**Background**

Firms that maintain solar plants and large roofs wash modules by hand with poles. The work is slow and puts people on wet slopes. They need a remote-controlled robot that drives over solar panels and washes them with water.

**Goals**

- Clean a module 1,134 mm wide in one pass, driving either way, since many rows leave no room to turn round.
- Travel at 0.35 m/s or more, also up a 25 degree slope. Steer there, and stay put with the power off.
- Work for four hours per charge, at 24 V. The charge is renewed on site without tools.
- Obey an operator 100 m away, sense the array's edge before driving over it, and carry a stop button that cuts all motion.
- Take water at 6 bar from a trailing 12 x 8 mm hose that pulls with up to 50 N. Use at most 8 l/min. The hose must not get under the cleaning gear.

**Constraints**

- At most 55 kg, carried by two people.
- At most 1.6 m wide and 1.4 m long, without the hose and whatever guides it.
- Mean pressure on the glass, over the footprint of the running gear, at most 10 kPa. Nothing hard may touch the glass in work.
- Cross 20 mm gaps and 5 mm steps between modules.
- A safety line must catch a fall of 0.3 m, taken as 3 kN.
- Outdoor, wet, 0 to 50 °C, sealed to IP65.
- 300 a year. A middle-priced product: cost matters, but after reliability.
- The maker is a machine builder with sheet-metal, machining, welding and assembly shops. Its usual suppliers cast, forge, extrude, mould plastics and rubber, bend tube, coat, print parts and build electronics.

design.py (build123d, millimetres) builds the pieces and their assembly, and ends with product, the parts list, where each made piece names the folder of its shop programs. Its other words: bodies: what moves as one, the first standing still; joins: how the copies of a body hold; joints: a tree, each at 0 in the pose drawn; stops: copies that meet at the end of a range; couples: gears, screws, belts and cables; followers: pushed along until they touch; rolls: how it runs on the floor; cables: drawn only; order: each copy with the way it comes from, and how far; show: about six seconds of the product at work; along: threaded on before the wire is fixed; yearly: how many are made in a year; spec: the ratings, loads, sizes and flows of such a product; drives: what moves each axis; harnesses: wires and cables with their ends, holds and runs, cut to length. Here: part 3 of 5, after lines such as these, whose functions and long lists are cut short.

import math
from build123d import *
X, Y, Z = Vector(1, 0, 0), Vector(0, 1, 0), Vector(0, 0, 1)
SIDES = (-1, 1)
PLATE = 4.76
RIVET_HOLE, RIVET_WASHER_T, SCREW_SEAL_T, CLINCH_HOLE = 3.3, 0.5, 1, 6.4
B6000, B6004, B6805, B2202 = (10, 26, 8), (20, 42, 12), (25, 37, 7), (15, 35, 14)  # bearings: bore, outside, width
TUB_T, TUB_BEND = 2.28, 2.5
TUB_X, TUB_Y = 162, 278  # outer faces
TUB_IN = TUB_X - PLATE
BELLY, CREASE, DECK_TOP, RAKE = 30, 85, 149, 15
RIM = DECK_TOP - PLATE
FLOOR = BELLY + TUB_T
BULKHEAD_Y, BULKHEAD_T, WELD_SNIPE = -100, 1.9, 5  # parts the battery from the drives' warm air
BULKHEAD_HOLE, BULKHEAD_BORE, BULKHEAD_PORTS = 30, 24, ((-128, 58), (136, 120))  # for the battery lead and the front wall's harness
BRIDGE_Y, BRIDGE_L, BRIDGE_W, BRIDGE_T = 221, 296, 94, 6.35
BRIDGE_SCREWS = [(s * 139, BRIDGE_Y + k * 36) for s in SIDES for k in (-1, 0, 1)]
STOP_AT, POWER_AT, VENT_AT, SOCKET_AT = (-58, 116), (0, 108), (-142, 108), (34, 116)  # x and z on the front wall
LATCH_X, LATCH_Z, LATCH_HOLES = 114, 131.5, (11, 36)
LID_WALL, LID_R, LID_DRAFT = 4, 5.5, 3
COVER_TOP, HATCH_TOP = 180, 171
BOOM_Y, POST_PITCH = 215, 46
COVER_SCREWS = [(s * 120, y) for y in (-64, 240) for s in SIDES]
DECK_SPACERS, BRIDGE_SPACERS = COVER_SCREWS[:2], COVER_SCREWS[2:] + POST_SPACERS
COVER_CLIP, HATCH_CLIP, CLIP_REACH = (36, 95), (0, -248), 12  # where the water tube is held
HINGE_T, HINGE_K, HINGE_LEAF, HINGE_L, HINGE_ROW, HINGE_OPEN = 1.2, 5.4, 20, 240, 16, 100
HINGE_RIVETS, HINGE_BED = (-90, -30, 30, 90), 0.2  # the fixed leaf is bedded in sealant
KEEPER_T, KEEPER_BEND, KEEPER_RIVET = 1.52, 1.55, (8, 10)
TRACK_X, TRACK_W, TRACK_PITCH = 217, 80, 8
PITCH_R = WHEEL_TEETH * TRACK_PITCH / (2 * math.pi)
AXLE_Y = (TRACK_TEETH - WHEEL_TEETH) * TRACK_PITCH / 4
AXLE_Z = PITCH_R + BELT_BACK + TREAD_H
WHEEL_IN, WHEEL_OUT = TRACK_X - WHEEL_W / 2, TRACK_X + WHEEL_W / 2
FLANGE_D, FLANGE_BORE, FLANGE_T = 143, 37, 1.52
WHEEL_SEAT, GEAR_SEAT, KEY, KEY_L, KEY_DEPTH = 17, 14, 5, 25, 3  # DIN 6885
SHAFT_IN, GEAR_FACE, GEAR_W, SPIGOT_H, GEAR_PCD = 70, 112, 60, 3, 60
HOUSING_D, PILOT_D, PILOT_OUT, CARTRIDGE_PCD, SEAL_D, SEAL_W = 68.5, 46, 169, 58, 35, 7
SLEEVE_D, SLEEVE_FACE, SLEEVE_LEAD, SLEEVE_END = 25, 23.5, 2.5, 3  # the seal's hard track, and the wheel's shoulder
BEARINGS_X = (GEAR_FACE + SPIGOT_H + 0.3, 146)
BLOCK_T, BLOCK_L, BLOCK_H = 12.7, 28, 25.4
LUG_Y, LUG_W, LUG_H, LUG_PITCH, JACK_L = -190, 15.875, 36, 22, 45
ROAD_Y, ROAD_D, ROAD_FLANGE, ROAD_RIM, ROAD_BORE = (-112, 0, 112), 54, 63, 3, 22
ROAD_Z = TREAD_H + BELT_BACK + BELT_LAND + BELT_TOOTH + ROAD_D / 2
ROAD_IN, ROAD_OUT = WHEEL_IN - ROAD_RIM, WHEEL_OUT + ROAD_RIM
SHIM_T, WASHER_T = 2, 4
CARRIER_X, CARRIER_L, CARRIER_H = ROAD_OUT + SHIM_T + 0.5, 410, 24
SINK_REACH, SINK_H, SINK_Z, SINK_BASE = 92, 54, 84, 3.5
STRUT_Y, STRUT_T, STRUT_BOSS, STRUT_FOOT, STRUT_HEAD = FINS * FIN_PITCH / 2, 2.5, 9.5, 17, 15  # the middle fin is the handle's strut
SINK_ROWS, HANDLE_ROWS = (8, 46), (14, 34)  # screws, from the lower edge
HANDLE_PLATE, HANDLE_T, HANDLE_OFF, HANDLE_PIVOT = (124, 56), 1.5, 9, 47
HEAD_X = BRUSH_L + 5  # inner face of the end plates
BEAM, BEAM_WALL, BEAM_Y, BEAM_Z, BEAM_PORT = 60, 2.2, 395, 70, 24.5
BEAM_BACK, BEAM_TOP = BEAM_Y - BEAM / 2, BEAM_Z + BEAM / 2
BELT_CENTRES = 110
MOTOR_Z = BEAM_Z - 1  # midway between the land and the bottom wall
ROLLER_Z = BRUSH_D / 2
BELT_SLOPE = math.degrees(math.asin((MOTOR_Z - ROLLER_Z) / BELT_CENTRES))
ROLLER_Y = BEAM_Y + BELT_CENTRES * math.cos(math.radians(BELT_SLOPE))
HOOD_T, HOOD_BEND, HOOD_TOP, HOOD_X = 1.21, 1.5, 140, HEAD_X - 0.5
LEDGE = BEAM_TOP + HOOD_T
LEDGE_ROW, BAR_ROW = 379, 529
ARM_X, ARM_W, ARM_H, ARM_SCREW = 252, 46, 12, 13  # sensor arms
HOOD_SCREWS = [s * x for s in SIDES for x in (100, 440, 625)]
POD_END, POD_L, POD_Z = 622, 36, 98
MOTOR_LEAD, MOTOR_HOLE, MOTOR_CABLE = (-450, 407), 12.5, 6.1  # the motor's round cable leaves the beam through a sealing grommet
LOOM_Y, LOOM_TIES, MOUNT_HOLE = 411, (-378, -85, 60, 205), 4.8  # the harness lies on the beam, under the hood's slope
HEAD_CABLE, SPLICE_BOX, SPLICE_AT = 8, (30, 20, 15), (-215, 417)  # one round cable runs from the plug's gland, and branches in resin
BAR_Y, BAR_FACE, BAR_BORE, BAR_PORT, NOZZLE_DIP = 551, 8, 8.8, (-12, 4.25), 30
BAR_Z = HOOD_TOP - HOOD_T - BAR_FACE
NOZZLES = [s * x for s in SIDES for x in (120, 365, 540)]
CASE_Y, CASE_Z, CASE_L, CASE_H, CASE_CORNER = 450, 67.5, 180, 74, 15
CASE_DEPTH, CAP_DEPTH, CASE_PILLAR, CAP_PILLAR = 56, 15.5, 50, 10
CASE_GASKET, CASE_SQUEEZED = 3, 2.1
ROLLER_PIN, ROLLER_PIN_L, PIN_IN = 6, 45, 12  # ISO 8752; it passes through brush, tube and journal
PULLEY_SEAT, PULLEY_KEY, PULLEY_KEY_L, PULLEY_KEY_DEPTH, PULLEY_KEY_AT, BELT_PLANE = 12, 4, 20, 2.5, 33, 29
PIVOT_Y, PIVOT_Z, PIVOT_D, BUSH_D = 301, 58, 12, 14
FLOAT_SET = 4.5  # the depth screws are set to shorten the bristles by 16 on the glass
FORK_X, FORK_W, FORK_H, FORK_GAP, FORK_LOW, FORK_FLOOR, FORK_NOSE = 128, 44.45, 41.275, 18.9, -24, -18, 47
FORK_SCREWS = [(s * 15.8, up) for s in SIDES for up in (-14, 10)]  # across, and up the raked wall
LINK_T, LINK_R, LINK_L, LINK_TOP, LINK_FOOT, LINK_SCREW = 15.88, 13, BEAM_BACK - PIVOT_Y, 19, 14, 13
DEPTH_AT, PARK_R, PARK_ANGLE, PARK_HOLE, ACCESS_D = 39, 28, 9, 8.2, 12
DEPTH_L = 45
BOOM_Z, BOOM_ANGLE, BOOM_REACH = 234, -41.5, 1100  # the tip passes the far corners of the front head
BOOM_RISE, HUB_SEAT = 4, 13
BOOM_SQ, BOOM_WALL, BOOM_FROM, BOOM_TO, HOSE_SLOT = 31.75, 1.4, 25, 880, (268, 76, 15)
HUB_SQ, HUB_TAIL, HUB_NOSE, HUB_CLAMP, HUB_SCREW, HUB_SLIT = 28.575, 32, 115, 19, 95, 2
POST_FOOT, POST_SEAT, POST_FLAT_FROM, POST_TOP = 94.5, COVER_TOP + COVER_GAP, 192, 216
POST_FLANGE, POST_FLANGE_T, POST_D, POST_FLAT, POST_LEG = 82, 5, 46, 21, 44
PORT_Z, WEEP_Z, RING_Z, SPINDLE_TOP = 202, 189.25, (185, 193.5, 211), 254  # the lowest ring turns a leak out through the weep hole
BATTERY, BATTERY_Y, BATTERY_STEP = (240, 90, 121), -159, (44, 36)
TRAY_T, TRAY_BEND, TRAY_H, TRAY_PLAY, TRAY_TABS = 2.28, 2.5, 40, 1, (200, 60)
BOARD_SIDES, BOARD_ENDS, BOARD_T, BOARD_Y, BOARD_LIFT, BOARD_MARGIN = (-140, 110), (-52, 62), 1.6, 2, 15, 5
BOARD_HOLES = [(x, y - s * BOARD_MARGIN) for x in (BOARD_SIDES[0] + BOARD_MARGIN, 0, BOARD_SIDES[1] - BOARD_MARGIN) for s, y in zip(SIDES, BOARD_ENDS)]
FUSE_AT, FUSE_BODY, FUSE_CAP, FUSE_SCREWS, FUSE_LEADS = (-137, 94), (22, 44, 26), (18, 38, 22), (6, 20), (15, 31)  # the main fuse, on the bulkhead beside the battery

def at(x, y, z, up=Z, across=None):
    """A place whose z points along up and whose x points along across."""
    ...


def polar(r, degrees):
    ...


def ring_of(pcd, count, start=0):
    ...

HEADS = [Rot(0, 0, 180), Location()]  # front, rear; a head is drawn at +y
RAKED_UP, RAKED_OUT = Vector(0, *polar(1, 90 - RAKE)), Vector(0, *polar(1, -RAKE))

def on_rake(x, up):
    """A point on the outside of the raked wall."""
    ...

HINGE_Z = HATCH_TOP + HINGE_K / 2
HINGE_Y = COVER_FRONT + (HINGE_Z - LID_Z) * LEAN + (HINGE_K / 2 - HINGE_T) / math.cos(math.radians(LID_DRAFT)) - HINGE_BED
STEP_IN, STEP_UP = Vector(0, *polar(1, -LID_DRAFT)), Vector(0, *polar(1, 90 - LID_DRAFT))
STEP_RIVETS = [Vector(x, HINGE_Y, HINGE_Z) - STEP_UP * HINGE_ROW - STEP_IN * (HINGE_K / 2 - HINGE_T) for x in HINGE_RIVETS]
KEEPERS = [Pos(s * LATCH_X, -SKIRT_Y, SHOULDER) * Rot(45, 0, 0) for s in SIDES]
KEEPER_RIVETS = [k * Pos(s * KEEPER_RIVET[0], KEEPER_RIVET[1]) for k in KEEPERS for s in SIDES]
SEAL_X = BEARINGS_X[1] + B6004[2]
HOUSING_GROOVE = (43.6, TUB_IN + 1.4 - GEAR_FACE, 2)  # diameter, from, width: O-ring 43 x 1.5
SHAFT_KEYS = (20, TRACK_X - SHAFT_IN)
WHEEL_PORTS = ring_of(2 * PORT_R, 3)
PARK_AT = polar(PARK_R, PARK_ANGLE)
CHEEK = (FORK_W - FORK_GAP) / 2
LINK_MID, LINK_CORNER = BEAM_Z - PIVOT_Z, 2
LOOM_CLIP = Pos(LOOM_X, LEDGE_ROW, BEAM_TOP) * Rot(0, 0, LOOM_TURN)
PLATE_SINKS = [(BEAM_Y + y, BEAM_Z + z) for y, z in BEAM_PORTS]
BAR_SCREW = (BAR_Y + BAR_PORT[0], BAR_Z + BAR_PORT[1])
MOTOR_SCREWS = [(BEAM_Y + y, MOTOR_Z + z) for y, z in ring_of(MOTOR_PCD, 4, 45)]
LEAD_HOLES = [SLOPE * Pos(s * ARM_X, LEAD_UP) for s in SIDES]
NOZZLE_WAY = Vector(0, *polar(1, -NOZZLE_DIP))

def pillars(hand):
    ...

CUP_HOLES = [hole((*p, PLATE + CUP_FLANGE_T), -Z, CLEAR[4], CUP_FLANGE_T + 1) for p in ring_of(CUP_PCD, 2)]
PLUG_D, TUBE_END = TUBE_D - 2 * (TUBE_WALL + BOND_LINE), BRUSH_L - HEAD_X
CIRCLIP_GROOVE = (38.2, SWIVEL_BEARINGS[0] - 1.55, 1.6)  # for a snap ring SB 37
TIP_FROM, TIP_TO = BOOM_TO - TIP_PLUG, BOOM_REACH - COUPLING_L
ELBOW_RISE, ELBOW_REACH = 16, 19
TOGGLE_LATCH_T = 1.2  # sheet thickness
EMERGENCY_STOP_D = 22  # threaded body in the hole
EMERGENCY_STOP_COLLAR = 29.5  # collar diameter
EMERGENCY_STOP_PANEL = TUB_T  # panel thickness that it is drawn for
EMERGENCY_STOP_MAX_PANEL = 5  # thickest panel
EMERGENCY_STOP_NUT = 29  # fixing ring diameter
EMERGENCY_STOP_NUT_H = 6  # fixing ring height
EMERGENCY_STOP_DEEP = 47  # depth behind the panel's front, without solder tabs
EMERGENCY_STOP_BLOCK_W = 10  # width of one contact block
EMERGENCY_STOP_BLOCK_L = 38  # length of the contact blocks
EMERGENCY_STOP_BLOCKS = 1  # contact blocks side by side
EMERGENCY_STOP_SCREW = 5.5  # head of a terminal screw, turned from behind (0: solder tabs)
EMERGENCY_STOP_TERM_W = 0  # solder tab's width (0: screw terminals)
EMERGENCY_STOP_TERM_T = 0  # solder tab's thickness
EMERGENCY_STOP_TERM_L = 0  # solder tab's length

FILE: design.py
def make_emergency_stop_nut():
    with BuildPart() as nut:
        with Locations((0, 0, -EMERGENCY_STOP_PANEL - EMERGENCY_STOP_NUT_H / 2)):
            Cylinder(EMERGENCY_STOP_NUT / 2, EMERGENCY_STOP_NUT_H)
            with PolarLocations(EMERGENCY_STOP_NUT / 2, 12):
                Cylinder(0.05 * EMERGENCY_STOP_NUT, EMERGENCY_STOP_NUT_H, mode=Mode.SUBTRACT)
            Cylinder(EMERGENCY_STOP_D / 2, EMERGENCY_STOP_NUT_H, mode=Mode.SUBTRACT)
    return nut.part


def make_emergency_stop_contacts():
    top = -EMERGENCY_STOP_MAX_PANEL - EMERGENCY_STOP_NUT_H - 2
    with BuildPart() as contacts:
        with Locations((0, 0, top - 3)):
            Box(EMERGENCY_STOP_COLLAR, EMERGENCY_STOP_COLLAR, 6)  # coupling on the body's end
        fillet(contacts.edges().filter_by(Axis.Z), 2)
        with Locations((0, 0, (top - 6 - EMERGENCY_STOP_DEEP) / 2)):
            with GridLocations(EMERGENCY_STOP_BLOCK_W, 0, EMERGENCY_STOP_BLOCKS, 1):
                Box(EMERGENCY_STOP_BLOCK_W - 0.3, EMERGENCY_STOP_BLOCK_L, EMERGENCY_STOP_DEEP + top - 6)
        if EMERGENCY_STOP_SCREW:
            with GridLocations(EMERGENCY_STOP_BLOCK_W, EMERGENCY_STOP_BLOCK_L, EMERGENCY_STOP_BLOCKS, 2):
                with Locations((0, 0, 8 - EMERGENCY_STOP_DEEP)):
                    Box(4.5, 12, 4.5, mode=Mode.SUBTRACT)  # the wire goes in at the block's end
            with GridLocations(EMERGENCY_STOP_BLOCK_W, EMERGENCY_STOP_BLOCK_L - 10, EMERGENCY_STOP_BLOCKS, 2):
                with Locations((0, 0, -EMERGENCY_STOP_DEEP)):
                    Cylinder(EMERGENCY_STOP_SCREW / 2 + 0.5, 6, mode=Mode.SUBTRACT)
                with Locations((0, 0, 2.2 - EMERGENCY_STOP_DEEP)):
                    Cylinder(EMERGENCY_STOP_SCREW / 2, 2.4)  # terminal screw, sunk
                with Locations((0, 0, 1 - EMERGENCY_STOP_DEEP)):
                    Box(EMERGENCY_STOP_SCREW, 1, 1.6, mode=Mode.SUBTRACT)
        else:
            with Locations((0, 0, -EMERGENCY_STOP_DEEP - EMERGENCY_STOP_TERM_L / 2)):
                with GridLocations(EMERGENCY_STOP_BLOCK_W, EMERGENCY_STOP_BLOCK_L - 1.6 * EMERGENCY_STOP_TERM_W, EMERGENCY_STOP_BLOCKS, 2):
                    Box(EMERGENCY_STOP_TERM_W, EMERGENCY_STOP_TERM_T, EMERGENCY_STOP_TERM_L)
    return contacts.part


PANEL_PUSH_BUTTON_BARREL = 22  # barrel thread, major diameter
PANEL_PUSH_BUTTON_HEAD = 25  # head diameter
PANEL_PUSH_BUTTON_HEAD_H = 2.2  # head height
PANEL_PUSH_BUTTON_BUTTON = 17  # button diameter
PANEL_PUSH_BUTTON_RAISE = 0.3  # how far the button stands above the head
PANEL_PUSH_BUTTON_TRAVEL = 3  # button travel
PANEL_PUSH_BUTTON_THREAD_L = 16  # threaded length behind the panel's front
PANEL_PUSH_BUTTON_DEPTH = 30  # depth behind the panel's front, without the tabs
PANEL_PUSH_BUTTON_TABS = [[-5.5, 0], [0, 0], [5.5, 0]]  # tabs' places, x and y
PANEL_PUSH_BUTTON_TAB_L = 7  # tab length
PANEL_PUSH_BUTTON_NUT = 25  # nut across flats
PANEL_PUSH_BUTTON_PANEL = TUB_T  # panel thickness for which the nut is drawn
PANEL_PUSH_BUTTON_RING = []  # diameter of the light ring, on lit sizes


def make_panel_push_button_body():
    with BuildPart() as body:
        with Locations((0, 0, PANEL_PUSH_BUTTON_HEAD_H / 2)):
            Cylinder(PANEL_PUSH_BUTTON_HEAD / 2, PANEL_PUSH_BUTTON_HEAD_H)
        chamfer(body.edges().sort_by(Axis.Z)[-1], 0.8)
        with Locations((0, 0, -PANEL_PUSH_BUTTON_THREAD_L / 2)):
            Cylinder(PANEL_PUSH_BUTTON_BARREL / 2, PANEL_PUSH_BUTTON_THREAD_L)
        with Locations((0, 0, -PANEL_PUSH_BUTTON_DEPTH / 2)):
            Cylinder(PANEL_PUSH_BUTTON_BARREL / 2 - 1, PANEL_PUSH_BUTTON_DEPTH)  # plastic switch block
        with Locations(*[(x, y, -PANEL_PUSH_BUTTON_DEPTH - PANEL_PUSH_BUTTON_TAB_L / 2) for x, y in PANEL_PUSH_BUTTON_TABS]):
            Box(0.5, 2.2 if PANEL_PUSH_BUTTON_BARREL < 14 else 2.8, PANEL_PUSH_BUTTON_TAB_L)
        with Locations(*[Location((x, y, -PANEL_PUSH_BUTTON_DEPTH - PANEL_PUSH_BUTTON_TAB_L + 2), (0, 90, 0)) for x, y in PANEL_PUSH_BUTTON_TABS]):
            Cylinder(0.6, 1, mode=Mode.SUBTRACT)
        for ring in PANEL_PUSH_BUTTON_RING:  # light ring round the button
            with Locations((0, 0, PANEL_PUSH_BUTTON_HEAD_H)):
                Cylinder(ring / 2, 0.5, mode=Mode.SUBTRACT)
        with Locations((0, 0, PANEL_PUSH_BUTTON_HEAD_H - 2.6 - PANEL_PUSH_BUTTON_TRAVEL)):
            Cylinder(PANEL_PUSH_BUTTON_BUTTON / 2 + 0.1, 9, align=(Align.CENTER, Align.CENTER, Align.MIN), mode=Mode.SUBTRACT)
    return body.part


def make_panel_push_button_button():
    with BuildPart() as button:
        with Locations((0, 0, PANEL_PUSH_BUTTON_HEAD_H - 2.5)):
            Cylinder(PANEL_PUSH_BUTTON_BUTTON / 2, 2.5 + PANEL_PUSH_BUTTON_RAISE, align=(Align.CENTER, Align.CENTER, Align.MIN))
        fillet(button.edges().sort_by(Axis.Z)[-1], 0.25)
    return button.part


def make_panel_push_button_nut():
    with BuildPart() as nut:
        with BuildSketch(Plane.XY.offset(-PANEL_PUSH_BUTTON_PANEL)):
            RegularPolygon(PANEL_PUSH_BUTTON_NUT / 2, 6, major_radius=False)
            Circle(PANEL_PUSH_BUTTON_BARREL / 2 + 0.04, mode=Mode.SUBTRACT)
        extrude(amount=-3)
    return nut.part


INDEX_PLUNGER_D = 16  # body's thread
INDEX_PLUNGER_PITCH = 1.5  # thread pitch, fine
INDEX_PLUNGER_PIN = 8  # pin diameter, hardened, -0.02 to -0.05
INDEX_PLUNGER_TRAVEL = 8  # the pin stands out by, and draws back by
INDEX_PLUNGER_THREAD = 26  # thread length under the hexagon
INDEX_PLUNGER_AF = 19  # hexagon across flats
INDEX_PLUNGER_HEX = 8  # hexagon height
INDEX_PLUNGER_KNOB = 31  # knob diameter
INDEX_PLUNGER_KNOBH = 29  # knob height


def make_index_plunger_body():
    with BuildPart() as body:
        Cylinder(INDEX_PLUNGER_D / 2, INDEX_PLUNGER_THREAD, align=(Align.CENTER, Align.CENTER, Align.MAX))
        chamfer(body.edges().group_by(Axis.Z)[0], 0.6 * INDEX_PLUNGER_PITCH)
        with BuildSketch():
            RegularPolygon(INDEX_PLUNGER_AF / 2, 6, major_radius=False)
        extrude(amount=INDEX_PLUNGER_HEX)
        Cylinder(INDEX_PLUNGER_PIN / 2 + 0.03, 4 * INDEX_PLUNGER_THREAD, mode=Mode.SUBTRACT)
    return body.part


def make_index_plunger_plunger():
    low, r = INDEX_PLUNGER_HEX + 0.3, INDEX_PLUNGER_KNOB / 2  # the knob's underside
    with BuildPart() as plunger:
        with Locations((0, 0, -INDEX_PLUNGER_THREAD - INDEX_PLUNGER_TRAVEL)):
            Cylinder(INDEX_PLUNGER_PIN / 2, INDEX_PLUNGER_THREAD + INDEX_PLUNGER_TRAVEL + low + 1, align=(Align.CENTER, Align.CENTER, Align.MIN))
        chamfer(plunger.edges().group_by(Axis.Z)[0], 0.08 * INDEX_PLUNGER_PIN)
        with BuildSketch(Plane.XZ):
            with BuildLine():
                neck = Spline((0.62 * r, low), (0.94 * r, low + 0.55 * INDEX_PLUNGER_KNOBH), tangents=((-0.1, 1), (1, 0.9)))
                rim = ThreePointArc(neck @ 1, (r, low + 0.65 * INDEX_PLUNGER_KNOBH), (0.93 * r, low + 0.76 * INDEX_PLUNGER_KNOBH))
                crown = Spline(rim @ 1, (0, low + INDEX_PLUNGER_KNOBH), tangents=((-0.6, 0.5), (-1, 0)))
                Polyline(crown @ 1, (0, low), neck @ 0)
            make_face()
        revolve(axis=Axis.Z)
    return plunger.part


BALL_VALVE_MINI_D = 13.157  # thread, major diameter
BALL_VALVE_MINI_BORE = 8  # bore
BALL_VALVE_MINI_L = 42  # length, end to end
BALL_VALVE_MINI_DEEP = 9  # depth of the female thread
BALL_VALVE_MINI_MALE = 9  # length of the male thread
BALL_VALVE_MINI_AF = 20  # both hexagons, across flats
BALL_VALVE_MINI_BALL = 11.2  # ball diameter
BALL_VALVE_MINI_STEM = 5  # stem diameter
BALL_VALVE_MINI_H = 27  # from the pipe's axis to the handle's top
BALL_VALVE_MINI_REACH = 24  # length of the T handle


def make_ball_valve_mini_body():
    with BuildPart() as body:
        with BuildSketch(Plane.YZ.offset(BALL_VALVE_MINI_MALE - BALL_VALVE_MINI_L / 2)):
            Circle(BALL_VALVE_MINI_AF / 2 - 0.5)
        extrude(amount=BALL_VALVE_MINI_L - BALL_VALVE_MINI_MALE - 1)
        with BuildSketch(Plane.YZ.offset(BALL_VALVE_MINI_L / 2)):
            RegularPolygon(BALL_VALVE_MINI_AF / 2, 6, major_radius=False)
        extrude(amount=-BALL_VALVE_MINI_DEEP - 2)
        with BuildSketch(Plane.YZ.offset(BALL_VALVE_MINI_MALE - BALL_VALVE_MINI_L / 2)):  # a second hexagon, to screw the male end in
            RegularPolygon(BALL_VALVE_MINI_AF / 2, 6, major_radius=False)
        extrude(amount=5)
        with BuildSketch(Plane.YZ.offset(-BALL_VALVE_MINI_L / 2)):
            Circle(BALL_VALVE_MINI_D / 2)
        extrude(amount=BALL_VALVE_MINI_MALE + 1)
        chamfer(body.edges().group_by(Axis.X)[0], 0.06 * BALL_VALVE_MINI_D)
        Cylinder(BALL_VALVE_MINI_STEM / 2 + 2.5, 0.62 * BALL_VALVE_MINI_H, align=(Align.CENTER, Align.CENTER, Align.MIN))  # the stem's neck
        with Locations(Rotation(0, 90, 0)):
            Cylinder(BALL_VALVE_MINI_BORE / 2, BALL_VALVE_MINI_L, mode=Mode.SUBTRACT)
        with Locations(Location(((BALL_VALVE_MINI_L - BALL_VALVE_MINI_DEEP) / 2, 0, 0), (0, 90, 0))):
            Cylinder(BALL_VALVE_MINI_D / 2, BALL_VALVE_MINI_DEEP, mode=Mode.SUBTRACT)
        Sphere(BALL_VALVE_MINI_BALL / 2 + 0.15, mode=Mode.SUBTRACT)
        Cylinder(BALL_VALVE_MINI_STEM / 2 + 0.1, BALL_VALVE_MINI_H, align=(Align.CENTER, Align.CENTER, Align.MIN), mode=Mode.SUBTRACT)
    return body.part


def make_ball_valve_mini_handle():
    low = 0.62 * BALL_VALVE_MINI_H + 0.3
    with BuildPart() as handle:
        Sphere(BALL_VALVE_MINI_BALL / 2)
        Cylinder(BALL_VALVE_MINI_STEM / 2, low + 1, align=(Align.CENTER, Align.CENTER, Align.MIN))
        with Locations(Rotation(0, 90, 0)):
            Cylinder(BALL_VALVE_MINI_BORE / 2, BALL_VALVE_MINI_L, mode=Mode.SUBTRACT)
        with BuildSketch(Plane.XY.offset(low)):
            Circle(BALL_VALVE_MINI_STEM / 2 + 2.5)
            SlotOverall(BALL_VALVE_MINI_REACH, 5.5)
        extrude(amount=BALL_VALVE_MINI_H - low)
        fillet(handle.faces().sort_by(Axis.Z)[-1].edges(), 0.8)
        with Locations((0, 0, BALL_VALVE_MINI_H)):  # the screw that holds it on the stem
            Cylinder(2.2, 2.4, mode=Mode.SUBTRACT)
            with Locations((0, 0, -0.7)):
                Cylinder(2, 1.2)
                Box(2.6, 0.6, 1.4, mode=Mode.SUBTRACT)
    return handle.part


HOSE_FITTING_D = 13.157  # thread's major diameter
HOSE_FITTING_PITCH = 1.337  # thread pitch
HOSE_FITTING_L = 8  # thread length
HOSE_FITTING_HEX = 17  # hexagon across flats
HOSE_FITTING_HEX_H = 6  # hexagon height
HOSE_FITTING_HOSE = 8  # hose bore
HOSE_FITTING_BARB = 9  # diameter over the barbs
HOSE_FITTING_BARB_L = 22  # length of the tail above the hexagon
HOSE_FITTING_N = 4  # barbs
HOSE_FITTING_BORE = 6  # waterway
HOSE_FITTING_H = 36  # overall length


def make_hose_fitting_fitting():
    with BuildPart() as fitting:
        with BuildSketch():
            RegularPolygon(HOSE_FITTING_HEX / 2, 6, major_radius=False)
        extrude(amount=HOSE_FITTING_HEX_H)
        Cone(HOSE_FITTING_HEX * 0.475 + 1.732 * HOSE_FITTING_HEX_H, HOSE_FITTING_HEX * 0.475, HOSE_FITTING_HEX_H, align=(Align.CENTER, Align.CENTER, Align.MIN), mode=Mode.INTERSECT)  # corners turned off
        with Locations((0, 0, -HOSE_FITTING_PITCH)):
            Cylinder(HOSE_FITTING_D / 2, HOSE_FITTING_L - HOSE_FITTING_PITCH, align=(Align.CENTER, Align.CENTER, Align.MAX))
        chamfer(fitting.edges().group_by(Axis.Z)[0], 0.6 * HOSE_FITTING_PITCH)
        Cylinder(HOSE_FITTING_D / 2 - 0.65 * HOSE_FITTING_PITCH, HOSE_FITTING_PITCH, align=(Align.CENTER, Align.CENTER, Align.MAX))  # the thread's run-out
        neck = 0.2 * HOSE_FITTING_BARB_L  # a plain neck, then the barbs
        pitch = (HOSE_FITTING_BARB_L - neck) / HOSE_FITTING_N
        with Locations((0, 0, HOSE_FITTING_HEX_H)):
            Cylinder(HOSE_FITTING_HOSE / 2, neck, align=(Align.CENTER, Align.CENTER, Align.MIN))
        with Locations(*[(0, 0, HOSE_FITTING_HEX_H + neck + k * pitch) for k in range(HOSE_FITTING_N)]):
            Cone(HOSE_FITTING_BARB / 2, HOSE_FITTING_HOSE / 2 - 0.1, pitch, align=(Align.CENTER, Align.CENTER, Align.MIN))
        Cylinder(HOSE_FITTING_BORE / 2, 3 * HOSE_FITTING_H, mode=Mode.SUBTRACT)
    return fitting.part


TIMING_PULLEY_TEETH = 24  # teeth
TIMING_PULLEY_OD = 37.05  # diameter over the teeth
TIMING_PULLEY_DEPTH = 2.16  # groove depth
TIMING_PULLEY_TOP = 3.25  # groove width at the mouth
TIMING_PULLEY_BOT = 3.05  # groove width at the bottom
TIMING_PULLEY_ROUND = 1.48  # groove corner radius
TIMING_PULLEY_FACE = 17  # width between the flanges
TIMING_PULLEY_FD = 42  # flange diameter
TIMING_PULLEY_FT = 1.5  # flange thickness
TIMING_PULLEY_HUB = 27  # hub diameter
TIMING_PULLEY_HUBL = 8  # hub length
TIMING_PULLEY_L = 28.0  # length overall
TIMING_PULLEY_BORE = 12  # bore, H8
TIMING_PULLEY_KEYW = 4  # keyway width, 0 if none
TIMING_PULLEY_KEYH = 1.8  # keyway depth in the hub, 0 if none
TIMING_PULLEY_SCREW = 5  # set screw thread
TIMING_PULLEY_SCREWL = 5  # set screw length
TIMING_PULLEY_SOCKET = 2.5  # hexagon key across flats


def make_timing_pulley_pulley():
    with BuildSketch() as groove:
        Polygon((0.3, TIMING_PULLEY_TOP / 2), (-TIMING_PULLEY_DEPTH, TIMING_PULLEY_BOT / 2), (-TIMING_PULLEY_DEPTH, -TIMING_PULLEY_BOT / 2), (0.3, -TIMING_PULLEY_TOP / 2), align=None)
        fillet(groove.vertices().sort_by(Axis.X)[:2], TIMING_PULLEY_ROUND)
    with BuildPart() as pulley:
        with Locations((0, 0, TIMING_PULLEY_HUBL)):
            Cylinder(TIMING_PULLEY_OD / 2 - TIMING_PULLEY_DEPTH - 0.4, TIMING_PULLEY_L - TIMING_PULLEY_HUBL, align=(Align.CENTER, Align.CENTER, Align.MIN))
        with Locations((0, 0, TIMING_PULLEY_HUBL), (0, 0, TIMING_PULLEY_L - TIMING_PULLEY_FT)):
            Cylinder(TIMING_PULLEY_FD / 2, TIMING_PULLEY_FT, align=(Align.CENTER, Align.CENTER, Align.MIN))
        Cylinder(TIMING_PULLEY_HUB / 2, TIMING_PULLEY_HUBL, align=(Align.CENTER, Align.CENTER, Align.MIN))
        Cylinder(TIMING_PULLEY_BORE / 2, 3 * TIMING_PULLEY_L, mode=Mode.SUBTRACT)
        if TIMING_PULLEY_KEYW:
            with Locations((TIMING_PULLEY_BORE / 4 + TIMING_PULLEY_KEYH / 2, 0, 0)):
                Box(TIMING_PULLEY_BORE / 2 + TIMING_PULLEY_KEYH, TIMING_PULLEY_KEYW, 3 * TIMING_PULLEY_L, mode=Mode.SUBTRACT)
        for turn in (0, 90):  # threaded holes for the set screws
            with Locations(Location((0, 0, TIMING_PULLEY_HUBL / 2), (0, 0, turn)) * Location((0, 0, 0), (0, 90, 0))):
                Cylinder(TIMING_PULLEY_SCREW / 2 + 0.03, TIMING_PULLEY_HUB, align=(Align.CENTER, Align.CENTER, Align.MIN), mode=Mode.SUBTRACT)
        with BuildSketch(Plane.XY.offset(TIMING_PULLEY_HUBL + TIMING_PULLEY_FT)):
            Circle(TIMING_PULLEY_OD / 2)
            Circle(TIMING_PULLEY_OD / 2 - TIMING_PULLEY_DEPTH - 0.4, mode=Mode.SUBTRACT)
            with PolarLocations(TIMING_PULLEY_OD / 2, TIMING_PULLEY_TEETH):
                add(groove.sketch, mode=Mode.SUBTRACT)
        extrude(amount=TIMING_PULLEY_FACE)
    return pulley.part


def make_timing_pulley_set_screws():
    with BuildPart() as screws:
        for turn, start in ((0, TIMING_PULLEY_BORE / 2 + TIMING_PULLEY_KEYH), (90, TIMING_PULLEY_BORE / 2)):  # one bears on the key, if any, the other on the shaft
            with BuildSketch(Plane(Location((0, 0, TIMING_PULLEY_HUBL / 2), (0, 0, turn)) * Location((start, 0, 0), (0, 90, 0)))):
                Circle(TIMING_PULLEY_SCREW / 2)
            extrude(amount=TIMING_PULLEY_SCREWL)
            with BuildSketch(Plane(Location((0, 0, TIMING_PULLEY_HUBL / 2), (0, 0, turn)) * Location((start + TIMING_PULLEY_SCREWL, 0, 0), (0, 90, 0)))):
                RegularPolygon(TIMING_PULLEY_SOCKET / 2, 6, major_radius=False)
            extrude(amount=-TIMING_PULLEY_SCREWL / 2, mode=Mode.SUBTRACT)
    return screws.part


TIMING_BELT_PITCH = 5  # tooth pitch
TIMING_BELT_W = 15  # belt width
TIMING_BELT_TEETH = 68  # teeth in the whole loop
TIMING_BELT_BACK = 1.168  # back of the belt, outside the pitch line
TIMING_BELT_PLD = 0.572  # land between the teeth, inside the pitch line
TIMING_BELT_TOOTH = [[0.58, 1.942], [1.069, 1.608], [1.436, 0.969], [1.8, 0]]  # half a tooth's outline: along the belt from its middle, depth below the land
TIMING_BELT_N1 = TIMING_PULLEY_TEETH  # teeth of pulley 1
TIMING_BELT_N2 = TIMING_PULLEY_TEETH  # teeth of pulley 2
TIMING_BELT_C = BELT_CENTRES  # distance between the pulleys' axes
TIMING_BELT_GAP = 0  # gap between the ends of an open belt, in the lower run; 0 for an endless belt


def timing_belt_helper(s, h):
    # the point that lies s along the loop, clockwise from the top of pulley 1, and h outside the pitch line
    r1, r2 = TIMING_BELT_N1 * TIMING_BELT_PITCH / (2 * math.pi), TIMING_BELT_N2 * TIMING_BELT_PITCH / (2 * math.pi)
    a = math.asin((r1 - r2) / TIMING_BELT_C)
    run = TIMING_BELT_C * math.cos(a)
    if s < run:  # upper run
        return (r1 + h) * math.sin(a) + s * math.cos(a), (r1 + h) * math.cos(a) - s * math.sin(a)
    s -= run
    if s < r2 * (math.pi - 2 * a):  # round pulley 2
        t = math.pi / 2 - a - s / r2
        return TIMING_BELT_C + (r2 + h) * math.cos(t), (r2 + h) * math.sin(t)
    s -= r2 * (math.pi - 2 * a)
    if s < run:  # lower run
        return TIMING_BELT_C + (r2 + h) * math.sin(a) - s * math.cos(a), -(r2 + h) * math.cos(a) - s * math.sin(a)
    t = a - math.pi / 2 - (s - run) / r1  # round pulley 1
    return (r1 + h) * math.cos(t), (r1 + h) * math.sin(t)


def make_timing_belt_belt():
    half = [(u, -TIMING_BELT_PLD - depth) for u, depth in TIMING_BELT_TOOTH]
    inside = [timing_belt_helper((k + 0.5) * TIMING_BELT_PITCH + u, h) for k in range(TIMING_BELT_TEETH) for u, h in [(-u, h) for u, h in half[::-1]] + half]
    a = math.asin((TIMING_BELT_N1 - TIMING_BELT_N2) * TIMING_BELT_PITCH / (2 * math.pi * TIMING_BELT_C))
    r1, r2 = [n * TIMING_BELT_PITCH / (2 * math.pi) + TIMING_BELT_BACK for n in (TIMING_BELT_N1, TIMING_BELT_N2)]
    top1, top2 = (r1 * math.sin(a), r1 * math.cos(a)), (TIMING_BELT_C + r2 * math.sin(a), r2 * math.cos(a))
    with BuildPart() as belt:
        with BuildLine(Plane.XY.offset(-TIMING_BELT_W / 2)) as back:  # the smooth back
            Line(top1, top2)
            ThreePointArc(top2, (TIMING_BELT_C + r2, 0), (top2[0], -top2[1]))
            Line((top2[0], -top2[1]), (top1[0], -top1[1]))
            ThreePointArc((top1[0], -top1[1]), (-r1, 0), top1)
        extrude(Face(back.wire(), [Wire.make_polygon([(x, y, -TIMING_BELT_W / 2) for x, y in inside])]), amount=TIMING_BELT_W, dir=(0, 0, 1))
        if TIMING_BELT_GAP:  # the ends of an open belt
            with Locations((TIMING_BELT_C / 2, -(r1 + r2) / 2, 0)):
                Box(TIMING_BELT_GAP, r1 + r2 - 4 * TIMING_BELT_BACK, TIMING_BELT_W, mode=Mode.SUBTRACT)
    return belt.part


SHAFT_SEAL_D = SLEEVE_D  # shaft diameter
SHAFT_SEAL_OD = SEAL_D  # outer diameter, of the housing's bore
SHAFT_SEAL_W = SEAL_W  # width
SHAFT_SEAL_DUST = 1  # dust lips: 0 for type A, 1 for type AS


def make_shaft_seal_seal():
    r, h, w = SHAFT_SEAL_D / 2, (SHAFT_SEAL_OD - SHAFT_SEAL_D) / 2, SHAFT_SEAL_W  # h is the room between shaft and housing
    ring = [(0.93, 0), (1, 0.1), (1, 0.9), (0.93, 1), (0.76, 1), (0.72, 0.95), (0.72, 0.28)]
    # the lip touches the shaft at 0.72 of the width: steep (45 deg) on the wet side, shallow (25 deg) on the air side
    lip = [(0.3, 0.28), (0.25, 0.42), (0.3, 0.56), (0.3, 0.76), (0.36, 0.8), (0.36, 0.88), (0.3, 0.95), (0.23, 0.95), (0, 0.72), (0.205, 0.28), (0.22, 0)]
    with BuildPart() as seal:
        with BuildSketch(Plane.XZ):
            with BuildLine():
                Polyline(*[(r + a * h, b * w) for a, b in ring], *[(r + a * w, b * w) for a, b in lip], close=True)
            make_face()
            with Locations((r + 0.34 * w, 0.66 * w)):
                Circle(0.07 * w)  # the garter spring, in its groove, a little to the air side of the edge
            if SHAFT_SEAL_DUST:
                with BuildLine():
                    Polyline(*[(r + a * w, b * w) for a, b in [(0.25, 0.02), (0.25, 0.2), (0, 0.1), (0, 0.04)]], close=True)
                make_face()
        revolve(axis=Axis.Z)
    return seal.part


CLEVIS_PIN_D = 12  # shank diameter, h11
CLEVIS_PIN_L = 55  # length under the head
CLEVIS_PIN_HEAD = 20  # head diameter
CLEVIS_PIN_K = 4  # head height
CLEVIS_PIN_HOLE = 3.2  # cross hole: the nominal size of its split pin
CLEVIS_PIN_END = 5.5  # from the cross hole's axis to the pin's end, at least
CLEVIS_PIN_CHAMFER = 3  # length of the end's chamfer, at most
CLEVIS_PIN_EDGE = 1.6  # chamfer of the head


def make_clevis_pin_pin():
    with BuildPart() as pin:
        Cylinder(CLEVIS_PIN_D / 2, CLEVIS_PIN_L, align=(Align.CENTER, Align.CENTER, Align.MAX))
        end = pin.faces().sort_by(Axis.Z)[0]
        chamfer(end.edges(), 0.4 * CLEVIS_PIN_CHAMFER, CLEVIS_PIN_CHAMFER, reference=end)
        Cylinder(CLEVIS_PIN_HEAD / 2, CLEVIS_PIN_K, align=(Align.CENTER, Align.CENTER, Align.MIN))
        chamfer(pin.faces().sort_by(Axis.Z)[-1].edges(), CLEVIS_PIN_EDGE)
        with Locations(Location((0, 0, CLEVIS_PIN_END - CLEVIS_PIN_L), (90, 0, 0))):
            Cylinder(CLEVIS_PIN_HOLE / 2, 2 * CLEVIS_PIN_D, mode=Mode.SUBTRACT)
    return pin.part


R_CLIP_D = 2.5  # wire diameter
R_CLIP_L = 45  # length overall
R_CLIP_PIN = 12  # diameter of the pin that the drawn clip sits on

def make_r_clip_clip():
    grip = (R_CLIP_PIN + R_CLIP_D) / 2 + 0.05  # the wire's middle, round the pin
    loop, bend = 2.4 * R_CLIP_D, 2 * R_CLIP_D
    # the bends before and behind the pin have their centres at (-x, y) and (x, y); the loop's is at (back, loop)
    y = 3.2 * R_CLIP_D
    x = math.sqrt((grip + bend) ** 2 - y ** 2)
    back = -x - math.sqrt((bend + loop) ** 2 - (y - loop) ** 2)
    f, g = loop / (loop + bend), grip / (grip + bend)
    tip = R_CLIP_L + back - loop - R_CLIP_D / 2
    with BuildPart() as clip:
        with BuildLine() as wire:
            Line((tip, 0), (back, 0))
            a = TangentArc((back, 0), (back + f * (-x - back), loop + f * (y - loop)), tangent=(-1, 0))
            b = TangentArc(a @ 1, (-g * x, g * y), tangent=a % 1)
            c = TangentArc(b @ 1, (g * x, g * y), tangent=b % 1)
            TangentArc(c @ 1, (x + 0.77 * bend, y - 0.64 * bend), tangent=c % 1)  # the lip
        with BuildSketch(Plane((tip, 0, 0), z_dir=(-1, 0, 0))):
            Circle(R_CLIP_D / 2)
        sweep(path=wire.line)
        chamfer(clip.faces().filter_by(Plane.YZ).sort_by(Axis.X)[-1].edges(), 0.2 * R_CLIP_D)
    return clip.part


P_CLIP_NYLON_D = 8  # diameter of the cable or bundle that it holds
P_CLIP_NYLON_W = 10  # width of the band
P_CLIP_NYLON_T = 1.2  # thickness of the band
P_CLIP_NYLON_BEND = 1  # inner radius of the upper leg's bend
P_CLIP_NYLON_HOLE = 4.4  # screw hole
P_CLIP_NYLON_HX = 12.0  # from the cable's axis to the screw
P_CLIP_NYLON_END = 17.0  # from the cable's axis to the legs' end


def make_p_clip_nylon_band():
    r, b = P_CLIP_NYLON_D / 2 + P_CLIP_NYLON_T / 2, P_CLIP_NYLON_BEND + P_CLIP_NYLON_T / 2  # to the middle of the band: the loop, the upper leg's bend
    zl, zu = r + P_CLIP_NYLON_T / 2, 1.5 * P_CLIP_NYLON_T + 0.2
    fall = math.asin((zl - zu - b) / (r + b))
    xb = (r + b) * math.cos(fall)
    deg = math.degrees(fall)
    with BuildPart() as band:
        with BuildLine(Plane.XZ) as path:
            Line((P_CLIP_NYLON_END, P_CLIP_NYLON_T / 2), (0, P_CLIP_NYLON_T / 2))
            CenterArc((0, zl), r, -90, -270 - deg)
            CenterArc((xb, zu + b), b, 180 - deg, 90 + deg)
            Line((xb, zu), (P_CLIP_NYLON_END, zu))
        with BuildSketch(Plane(origin=(P_CLIP_NYLON_END, 0, P_CLIP_NYLON_T / 2), x_dir=(0, 1, 0), z_dir=(-1, 0, 0))):
            Rectangle(P_CLIP_NYLON_W, P_CLIP_NYLON_T)
        sweep(path=path.line)
        with Locations((P_CLIP_NYLON_HX, 0)):
            Cylinder(P_CLIP_NYLON_HOLE / 2, 10, mode=Mode.SUBTRACT)
        fillet(band.edges().filter_by(Axis.Z).group_by(Axis.X)[-1], 0.4 * P_CLIP_NYLON_W)  # the legs' rounded ends
    return band.part


INTERNAL_CIRCLIP_T = 1.5  # ring thickness
INTERNAL_CIRCLIP_B = 2.3  # ring width
INTERNAL_CIRCLIP_GROOVE = CIRCLIP_GROOVE[0]  # groove diameter
INTERNAL_CIRCLIP_GAP = 7.6  # gap between the ends, fitted


def make_internal_circlip_ring():  # it has no lugs, and so touches only the thin bearing's outer ring
    outer = INTERNAL_CIRCLIP_GROOVE / 2  # it presses on the groove's floor
    with BuildPart() as ring:
        with BuildSketch():
            Circle(outer)
            Circle(outer - INTERNAL_CIRCLIP_B, mode=Mode.SUBTRACT)
            Rectangle(INTERNAL_CIRCLIP_GAP, 2 * outer, align=(Align.CENTER, Align.MAX), mode=Mode.SUBTRACT)
        extrude(amount=INTERNAL_CIRCLIP_T)
    return ring.part


# ---------------------------------------------------------------- Where each copy stands

def across(x, y, z, way=1, turn=0.0):
    """A place on each side of the robot, with z pointing outward (or inward) and x turned up from +y."""
    return [at(s * x, y, z, X * s * way, (0, *polar(1, turn))) for s in SIDES]


def each(frames, *places):
    return [frame * place for frame in frames for place in places]


def up(*heights):
    return [Pos(0, 0, z) for z in heights]


FLIP = Rot(180, 0, 0)
MESH = math.degrees(-AXLE_Y % TRACK_PITCH / PITCH_R)  # the first belt tooth on a wheel, from straight down
DRIVES, IDLERS = across(0, AXLE_Y, AXLE_Z, turn=MESH - 90), across(0, -AXLE_Y, AXLE_Z, turn=-MESH - 90)
CARTRIDGES = across(0, AXLE_Y, AXLE_Z)
ROADS = [across(0, y, ROAD_Z)[side] for side in (0, 1) for y in ROAD_Y]
ROAD_BEARINGS = up(ROAD_IN, ROAD_OUT - B6000[2])
IDLER_BEARINGS = up(WHEEL_IN + 0.3, WHEEL_OUT - 0.3 - B6004[2])
SINKS = each(HEADS, *[Pos(TUB_X, s * STRUT_Y, SINK_Z) for s in SIDES])
HANDLES = each(HEADS, Pos(TUB_X + SINK_REACH, 0, SINK_Z))
FUSE = Pos(FUSE_AT[0], BULKHEAD_Y - BULKHEAD_T, FUSE_AT[1])
SPLICES = each(HEADS, Pos(*SPLICE_AT, BEAM_TOP))
FORKS = each(HEADS, *[Pos(s * FORK_X, PIVOT_Y, PIVOT_Z) for s in SIDES])
PINS = each(HEADS, *across(FORK_X - FORK_W / 2, PIVOT_Y, PIVOT_Z, way=-1))
PLUNGERS = each(HEADS, at(FORK_X - FORK_GAP / 2 - INDEX_PLUNGER_THREAD, PIVOT_Y + PARK_AT[0], PIVOT_Z + PARK_AT[1], -X, Z))
ROLLER_ENDS = each(HEADS, *across(HEAD_X, ROLLER_Y, ROLLER_Z))
PULLEY_TURN = 180 / TIMING_PULLEY_TEETH - BELT_SLOPE
DRIVEN_END, IDLE_END = (each(HEADS, place) for place in across(HEAD_X, ROLLER_Y, ROLLER_Z, turn=PULLEY_TURN))
MOTOR_SHAFTS = each(HEADS, across(HEAD_X, BEAM_Y, MOTOR_Z, turn=PULLEY_TURN)[0])
PULLEY_MID = TIMING_PULLEY_HUBL + TIMING_PULLEY_FT + TIMING_PULLEY_FACE / 2
PULLEYS = [p for shaft, end in zip(MOTOR_SHAFTS, DRIVEN_END) for p in (shaft * Pos(0, 0, BELT_PLANE - PULLEY_MID), end * Pos(0, 0, BELT_PLANE + PULLEY_MID) * FLIP)]
CASES, CAPS = (each(HEADS, place) for place in across(HEAD_X + PLATE, CASE_Y, CASE_Z))
PODS = each(HEADS, *[Pos(s * ARM_X, POD_END - POD_L, 0) for s in SIDES])
BARS = each(HEADS, Pos(0, BAR_Y, BAR_Z))
POST = Pos(0, BOOM_Y, 0)
SWIVEL = POST * Rot(0, 0, BOOM_ANGLE)
BOOM = SWIVEL * Pos(0, 0, BOOM_Z) * Rot(0, -BOOM_RISE, 0)
BOOM_SAG = (BOOM_SQ - HUB_SQ) / 2 - BOOM_WALL
VALVE = SWIVEL * Pos(ELBOW_REACH + BALL_VALVE_MINI_L / 2 - BALL_VALVE_MINI_MALE, 0, SPINDLE_TOP + ELBOW_RISE)
BARBS = [VALVE * at(BALL_VALVE_MINI_L / 2, 0, 0, X, Y), BOOM * at(TIP_FROM, 0, -BOOM_SAG, -X, -Y)]
COUPLING = BOOM * at(TIP_TO, 0, -BOOM_SAG, X)
ELBOWS = [at(POST_FLAT, BOOM_Y, PORT_Z, X, -Y), at(-POST_FLAT, BOOM_Y, PORT_Z, -X, Y), BARS[0] * at(0, 0, BAR_FACE, Z, -X), BARS[1] * at(0, 0, BAR_FACE, Z, (-1, -1, 0))]
LATCHES = [at(s * LATCH_X, -TUB_Y, LATCH_Z, -Y, Z) for s in SIDES]
STOP, POWER, VENT = (at(x, -TUB_Y, z, -Y, way) for (x, z), way in ((STOP_AT, Z), (POWER_AT, X), (VENT_AT, Z)))
SOCKETS = each(HEADS, at(-SOCKET_AT[0], TUB_Y, SOCKET_AT[1], Y, Z))
CLIPS = [Pos(*COVER_CLIP, COVER_TOP), Pos(*HATCH_CLIP, HATCH_TOP)]
HINGE = Pos(0, HINGE_Y, HINGE_Z)
DEPTH_TIP = (FORK_FLOOR + (DEPTH_AT + 2.6) * math.sin(math.radians(FLOAT_SET))) / math.cos(math.radians(FLOAT_SET))
BATTERY_Z = FLOOR + TRAY_T
HINGE_GRIP, KEEPER_GRIP = (t + LID_WALL + RIVET_WASHER_T for t in (HINGE_T + HINGE_BED, KEEPER_T))

PLACES = {
    "Tub": [Location()],
    "Side plate": [at(x, 0, 0, X, Y) for x in (-TUB_X, TUB_IN)],
    "Fork doubler": each(HEADS, at(*(on_rake(0, 0) + RAKED_OUT * PLATE), -RAKED_OUT, X)),
    "Deck": up(RIM),
    "Battery tray": [Pos(0, BATTERY_Y, FLOOR)],
    "Bulkhead": [at(0, BULKHEAD_Y, 0, -Y, X)],
    "Bulkhead grommet": [at(x, BULKHEAD_Y, z, Y) for x, z in BULKHEAD_PORTS],
    "Fuse holder": [FUSE],
    "Holder screw": [FUSE * at(0, BULKHEAD_T, z, Y) for z in FUSE_SCREWS],
    "Deck nut": [Pos(*p, RIM) * FLIP for p in DECK_SPACERS + BRIDGE_SCREWS],
    "Boom bridge": up(DECK_TOP),
    "Bridge nut": [Pos(*p, DECK_TOP) * FLIP for p in BRIDGE_SPACERS],
    "Bridge screw": [Pos(*p, DECK_TOP + BRIDGE_T) for p in BRIDGE_SCREWS],
    "Board stud": [Pos(x, BOARD_Y + y, BELLY) for x, y in BOARD_HOLES],
    "Deck gasket": up(DECK_TOP),
    "Cover": [Location()],
    "Hatch": [Location()],
    "Cover spacer": [Pos(*p, DECK_TOP) for p in DECK_SPACERS],
    "Bridge spacer": [Pos(*p, DECK_TOP + BRIDGE_T) for p in BRIDGE_SPACERS],
    "Sealing washer": [Pos(*p, COVER_TOP) for p in COVER_SCREWS],
    "Post gasket": [POST * Pos(0, 0, COVER_TOP)],
    "Cover washer": [Pos(*p, POST_SEAT) for p in COVER_SCREWS],
    "Cover screw": [Pos(*p, POST_SEAT + 1.2) for p in COVER_SCREWS],
    "Hinge fixed leaf": [HINGE * Rot(-90 - LID_DRAFT, 0, 0)],
    "Hinge moving leaf": [HINGE],
    "Hinge rivet": [at(*(p - STEP_IN * HINGE_T), -STEP_IN) for p in STEP_RIVETS] + [Pos(x, HINGE_Y - HINGE_ROW, HATCH_TOP + HINGE_T) for x in HINGE_RIVETS],
    "Latch keeper": KEEPERS,
    "Keeper rivet": each(KEEPER_RIVETS, *up(KEEPER_T)),
    "Latch base": LATCHES,
    "Latch lever": LATCHES,
    "Latch bail": LATCHES,
    "Latch rivet": each(LATCHES, *[Pos(-down, 0, TOGGLE_LATCH_T) for down in LATCH_HOLES]),
    "Battery buffer": [Pos(s * 63, BATTERY_Y, HATCH_TOP - LID_WALL) for s in SIDES],
    "Drive housing": each(CARTRIDGES, *up(GEAR_FACE)),
    "Housing O-ring": each(CARTRIDGES, *up(GEAR_FACE + HOUSING_GROOVE[1] + HOUSING_GROOVE[2] / 2)),
    "Shaft seal": each(CARTRIDGES, *up(SEAL_X + 1)),  # its spring faces the water; grease lies between its lips
    "Seal sleeve": each(DRIVES, *up(SEAL_X)),
    "Cartridge screw": each(CARTRIDGES, *[Pos(*p, TUB_X) for p in ring_of(CARTRIDGE_PCD, 2)]),
    "Drive shaft": each(DRIVES, *up(SHAFT_IN)),
    "Drive bearing inner": each(DRIVES, *up(*BEARINGS_X)),
    "Drive bearing outer": each(DRIVES, *up(*BEARINGS_X)),
    "Shaft key": each(DRIVES, *[at(seat / 2 - KEY_DEPTH, 0, SHAFT_IN + z, X, Z) for z, seat in zip(SHAFT_KEYS, (GEAR_SEAT, WHEEL_SEAT))]),
    "Track motor": [at(s * (GEAR_FACE - GEAR_W / 2), AXLE_Y, AXLE_Z, X, Y) for s in SIDES],
    "Track motor output": each(DRIVES, *up(GEAR_FACE - GEAR_W / 2)),
    "Gearbox screw": each(CARTRIDGES, *[Pos(*p, TUB_X) for p in ring_of(GEAR_PCD, 4, 45)]),
    "Drive wheel": each(DRIVES, *up(WHEEL_IN)),
    "Idler wheel": each(IDLERS, *up(WHEEL_IN)),
    "Wheel flange": each(DRIVES + IDLERS, *up(WHEEL_IN - FLANGE_T, WHEEL_OUT)),
    "Flange screw": each(DRIVES + IDLERS, *[Pos(*p, WHEEL_IN - FLANGE_T) * FLIP for p in WHEEL_PORTS], *[Pos(*p, WHEEL_OUT + FLANGE_T) for p in WHEEL_PORTS]),
    "Wheel washer": each(DRIVES, *up(WHEEL_OUT)) + each(IDLERS, *up(WHEEL_OUT - 0.3)),
    "Wheel bolt": each(DRIVES, *up(WHEEL_OUT + WASHER_T)) + each(IDLERS, *up(WHEEL_OUT - 0.3 + WASHER_T)),
    "Idler axle": each(IDLERS, *up(TUB_X)),
    "Idler bearing inner": each(IDLERS, *IDLER_BEARINGS),
    "Idler bearing outer": each(IDLERS, *IDLER_BEARINGS),
    "Idler spacer": each(IDLERS, IDLER_BEARINGS[0] * Pos(0, 0, B6004[2])),
    "Idler seal": each(IDLERS, *up(TUB_X)),
    "Tension bolt": across(TUB_IN - BLOCK_T, -AXLE_Y, AXLE_Z, way=-1),
    "Tension block": across(TUB_IN, -AXLE_Y, AXLE_Z, way=-1),
    "Jack lug": across(TUB_IN, LUG_Y, AXLE_Z, way=-1),
    "Lug screw": each(across(TUB_X, LUG_Y, AXLE_Z), *[Pos(0, s * LUG_PITCH / 2) for s in SIDES]),
    "Jack screw": [at(s * (TUB_IN - BLOCK_T / 2), BLOCK_L / 2 - AXLE_Y + JACK_L, AXLE_Z, Y) for s in SIDES],
    "Road axle": each(ROADS, *up(TUB_X)),
    "Axle screw": each(ROADS, Pos(0, 0, TUB_IN) * FLIP),
    "Road wheel": each(ROADS, *up(ROAD_IN)),
    "Road bearing inner": each(ROADS, *ROAD_BEARINGS),
    "Road bearing outer": each(ROADS, *ROAD_BEARINGS),
    "Road shim": each(ROADS, *up(ROAD_OUT)),
    "Carrier bar": across(CARRIER_X, 0, ROAD_Z),
    "Carrier screw": each(ROADS, *up(CARRIER_X + PLATE)),
    "Track belt": [at(s * TRACK_X, 0, AXLE_Z, X, Y) for s in SIDES],
    "Heat sink": SINKS,
    "Sink screw": each(SINKS, *[at(-PLATE, 0, z, -X) for z in SINK_ROWS]),
    "Handle plate": HANDLES,
    "Carry handle": HANDLES,
    "Handle screw": each(SINKS, *[at(SINK_REACH + HANDLE_T, 0, z, X) for z in HANDLE_ROWS]),
    "Fork": FORKS,
    "Fork screw": each(HEADS, *[at(*(on_rake(s * FORK_X + x, rise) - RAKED_OUT * TUB_T), -RAKED_OUT) for s in SIDES for x, rise in FORK_SCREWS]),
    "Head pin": PINS,
    "Pin washer": each(PINS, *up(-FORK_W - 2.5)),
    "Pin clip": each(HEADS, *across(FORK_X - FORK_W / 2 + CLEVIS_PIN_L - CLEVIS_PIN_END, PIVOT_Y, PIVOT_Z, turn=-90)),
    "Parking plunger": PLUNGERS,
    "Parking pin": each(PLUNGERS, *up(INDEX_PLUNGER_TRAVEL)),
    "Plunger nut": each(PLUNGERS, *up(CHEEK - INDEX_PLUNGER_THREAD)),
    "Head arm": each(FORKS, at(-LINK_T / 2, 0, 0, X, Y)),
    "Arm bush": each(FORKS, *across(LINK_T / 2, 0, 0)),
    "Depth screw": each(FORKS, Pos(0, DEPTH_AT, DEPTH_TIP + DEPTH_L)),
    "Depth nut": each(FORKS, Pos(0, DEPTH_AT, LINK_TOP)),
    "Arm screw": each(FORKS, *[at(0, LINK_L + BEAM_WALL, LINK_MID + s * LINK_SCREW, Y) for s in SIDES]),
    "Access plug": each(FORKS, *[at(0, LINK_L + BEAM, LINK_MID + s * LINK_SCREW, Y) for s in SIDES]),
    "Beam": each(HEADS, Pos(0, BEAM_Y, BEAM_Z)),
    "Motor plate": each(HEADS, at(-HEAD_X - PLATE, ROLLER_Y, ROLLER_Z, X, Y)),
    "End plate": each(HEADS, at(HEAD_X, ROLLER_Y, ROLLER_Z, X, Y)),
    "Plate screw": each(HEADS, *[across(HEAD_X + PLATE, *p)[side] for side in (0, 1) for p in PLATE_SINKS]),
    "Brush motor": each(HEADS, across(HEAD_X, BEAM_Y, MOTOR_Z)[0]),
    "Brush motor shaft": MOTOR_SHAFTS,
    "Motor washer": each(HEADS, *[across(HEAD_X + PLATE, *p)[0] for p in MOTOR_SCREWS]),
    "Motor screw": each(HEADS, *[across(HEAD_X + PLATE + 1, *p)[0] for p in MOTOR_SCREWS]),
    "Pulley": PULLEYS,
    "Pulley set screws": PULLEYS,
    "Brush belt": each(HEADS, across(HEAD_X + BELT_PLANE, BEAM_Y, MOTOR_Z, turn=-BELT_SLOPE)[0]),
    "Roller tube": each(IDLE_END, *up(-HEAD_X)),
    "Right-hand brush": each(DRIVEN_END, *up(-HEAD_X)),
    "Left-hand brush": each(IDLE_END, *up(-HEAD_X)),
    "Drive journal": DRIVEN_END,
    "Idle journal": IDLE_END,
    "Roller pin": each([end for pair in zip(DRIVEN_END, IDLE_END) for end in pair], at(0, 0, TUBE_END - PIN_IN, X, Y)),
    "Journal key": each(DRIVEN_END, at(PULLEY_SEAT / 2 - PULLEY_KEY_DEPTH, 0, PULLEY_KEY_AT, X, Z)),
    "Roller bearing inner": each(ROLLER_ENDS, *up(0.5)),
    "Roller bearing outer": each(ROLLER_ENDS, *up(0.5)),
    "Bearing housing": ROLLER_ENDS,
    "Housing screw": each(ROLLER_ENDS, *[Pos(*h["at"]) for h in CUP_HOLES]),
    "Case gasket": [p for pair in zip(each(CASES, Pos(0, 0, CASE_GASKET) * FLIP), CAPS) for p in pair],
    "Case pillar": each(CASES, *[Pos(*p) for p in pillars(-1)]),
    "Cap pillar": each(CAPS, *[Pos(*p) for p in pillars(1)]),
    "Belt case": each(CASES, *up(CASE_SQUEEZED)),
    "Bearing cap": each(CAPS, *up(CASE_SQUEEZED)),
    "Case screw": [end * Pos(*p, CASE_SQUEEZED + depth) for pair in zip(CASES, CAPS) for end, hand, depth in zip(pair, SIDES, (CASE_DEPTH, CAP_DEPTH)) for p in pillars(hand)],
    "Spray bar": BARS,
    "Bar plug": each(BARS, *across(HEAD_X - 0.3, 0, 0)),
    "Bar screw": each(HEADS, *across(HEAD_X + PLATE, *BAR_SCREW)),
    "Nozzle": each(BARS, *[at(*(X * x + NOZZLE_WAY * BAR_FACE), NOZZLE_WAY, X) for x in NOZZLES]),
    "Hood": HEADS,
    "Hood screw": each(HEADS, *[Pos(x, y, z) for x in HOOD_SCREWS for y, z in ((LEDGE_ROW, LEDGE), (BAR_ROW, HOOD_TOP))]),
    "Lead grommet": each(HEADS, *LEAD_HOLES),
    "Motor grommet": each(HEADS, Pos(*MOTOR_LEAD, BEAM_TOP)),
    "Splice box": SPLICES,
    "Push mount": each(HEADS, *[Pos(x, LOOM_Y, BEAM_TOP) for x in LOOM_TIES]),
    "Cable clip": each(HEADS, LOOM_CLIP),
    "Cable clip screw": each(HEADS, LOOM_CLIP * Pos(CLIP_REACH, 0, 2 * P_CLIP_NYLON_T)),
    "Sensor bracket": PODS,
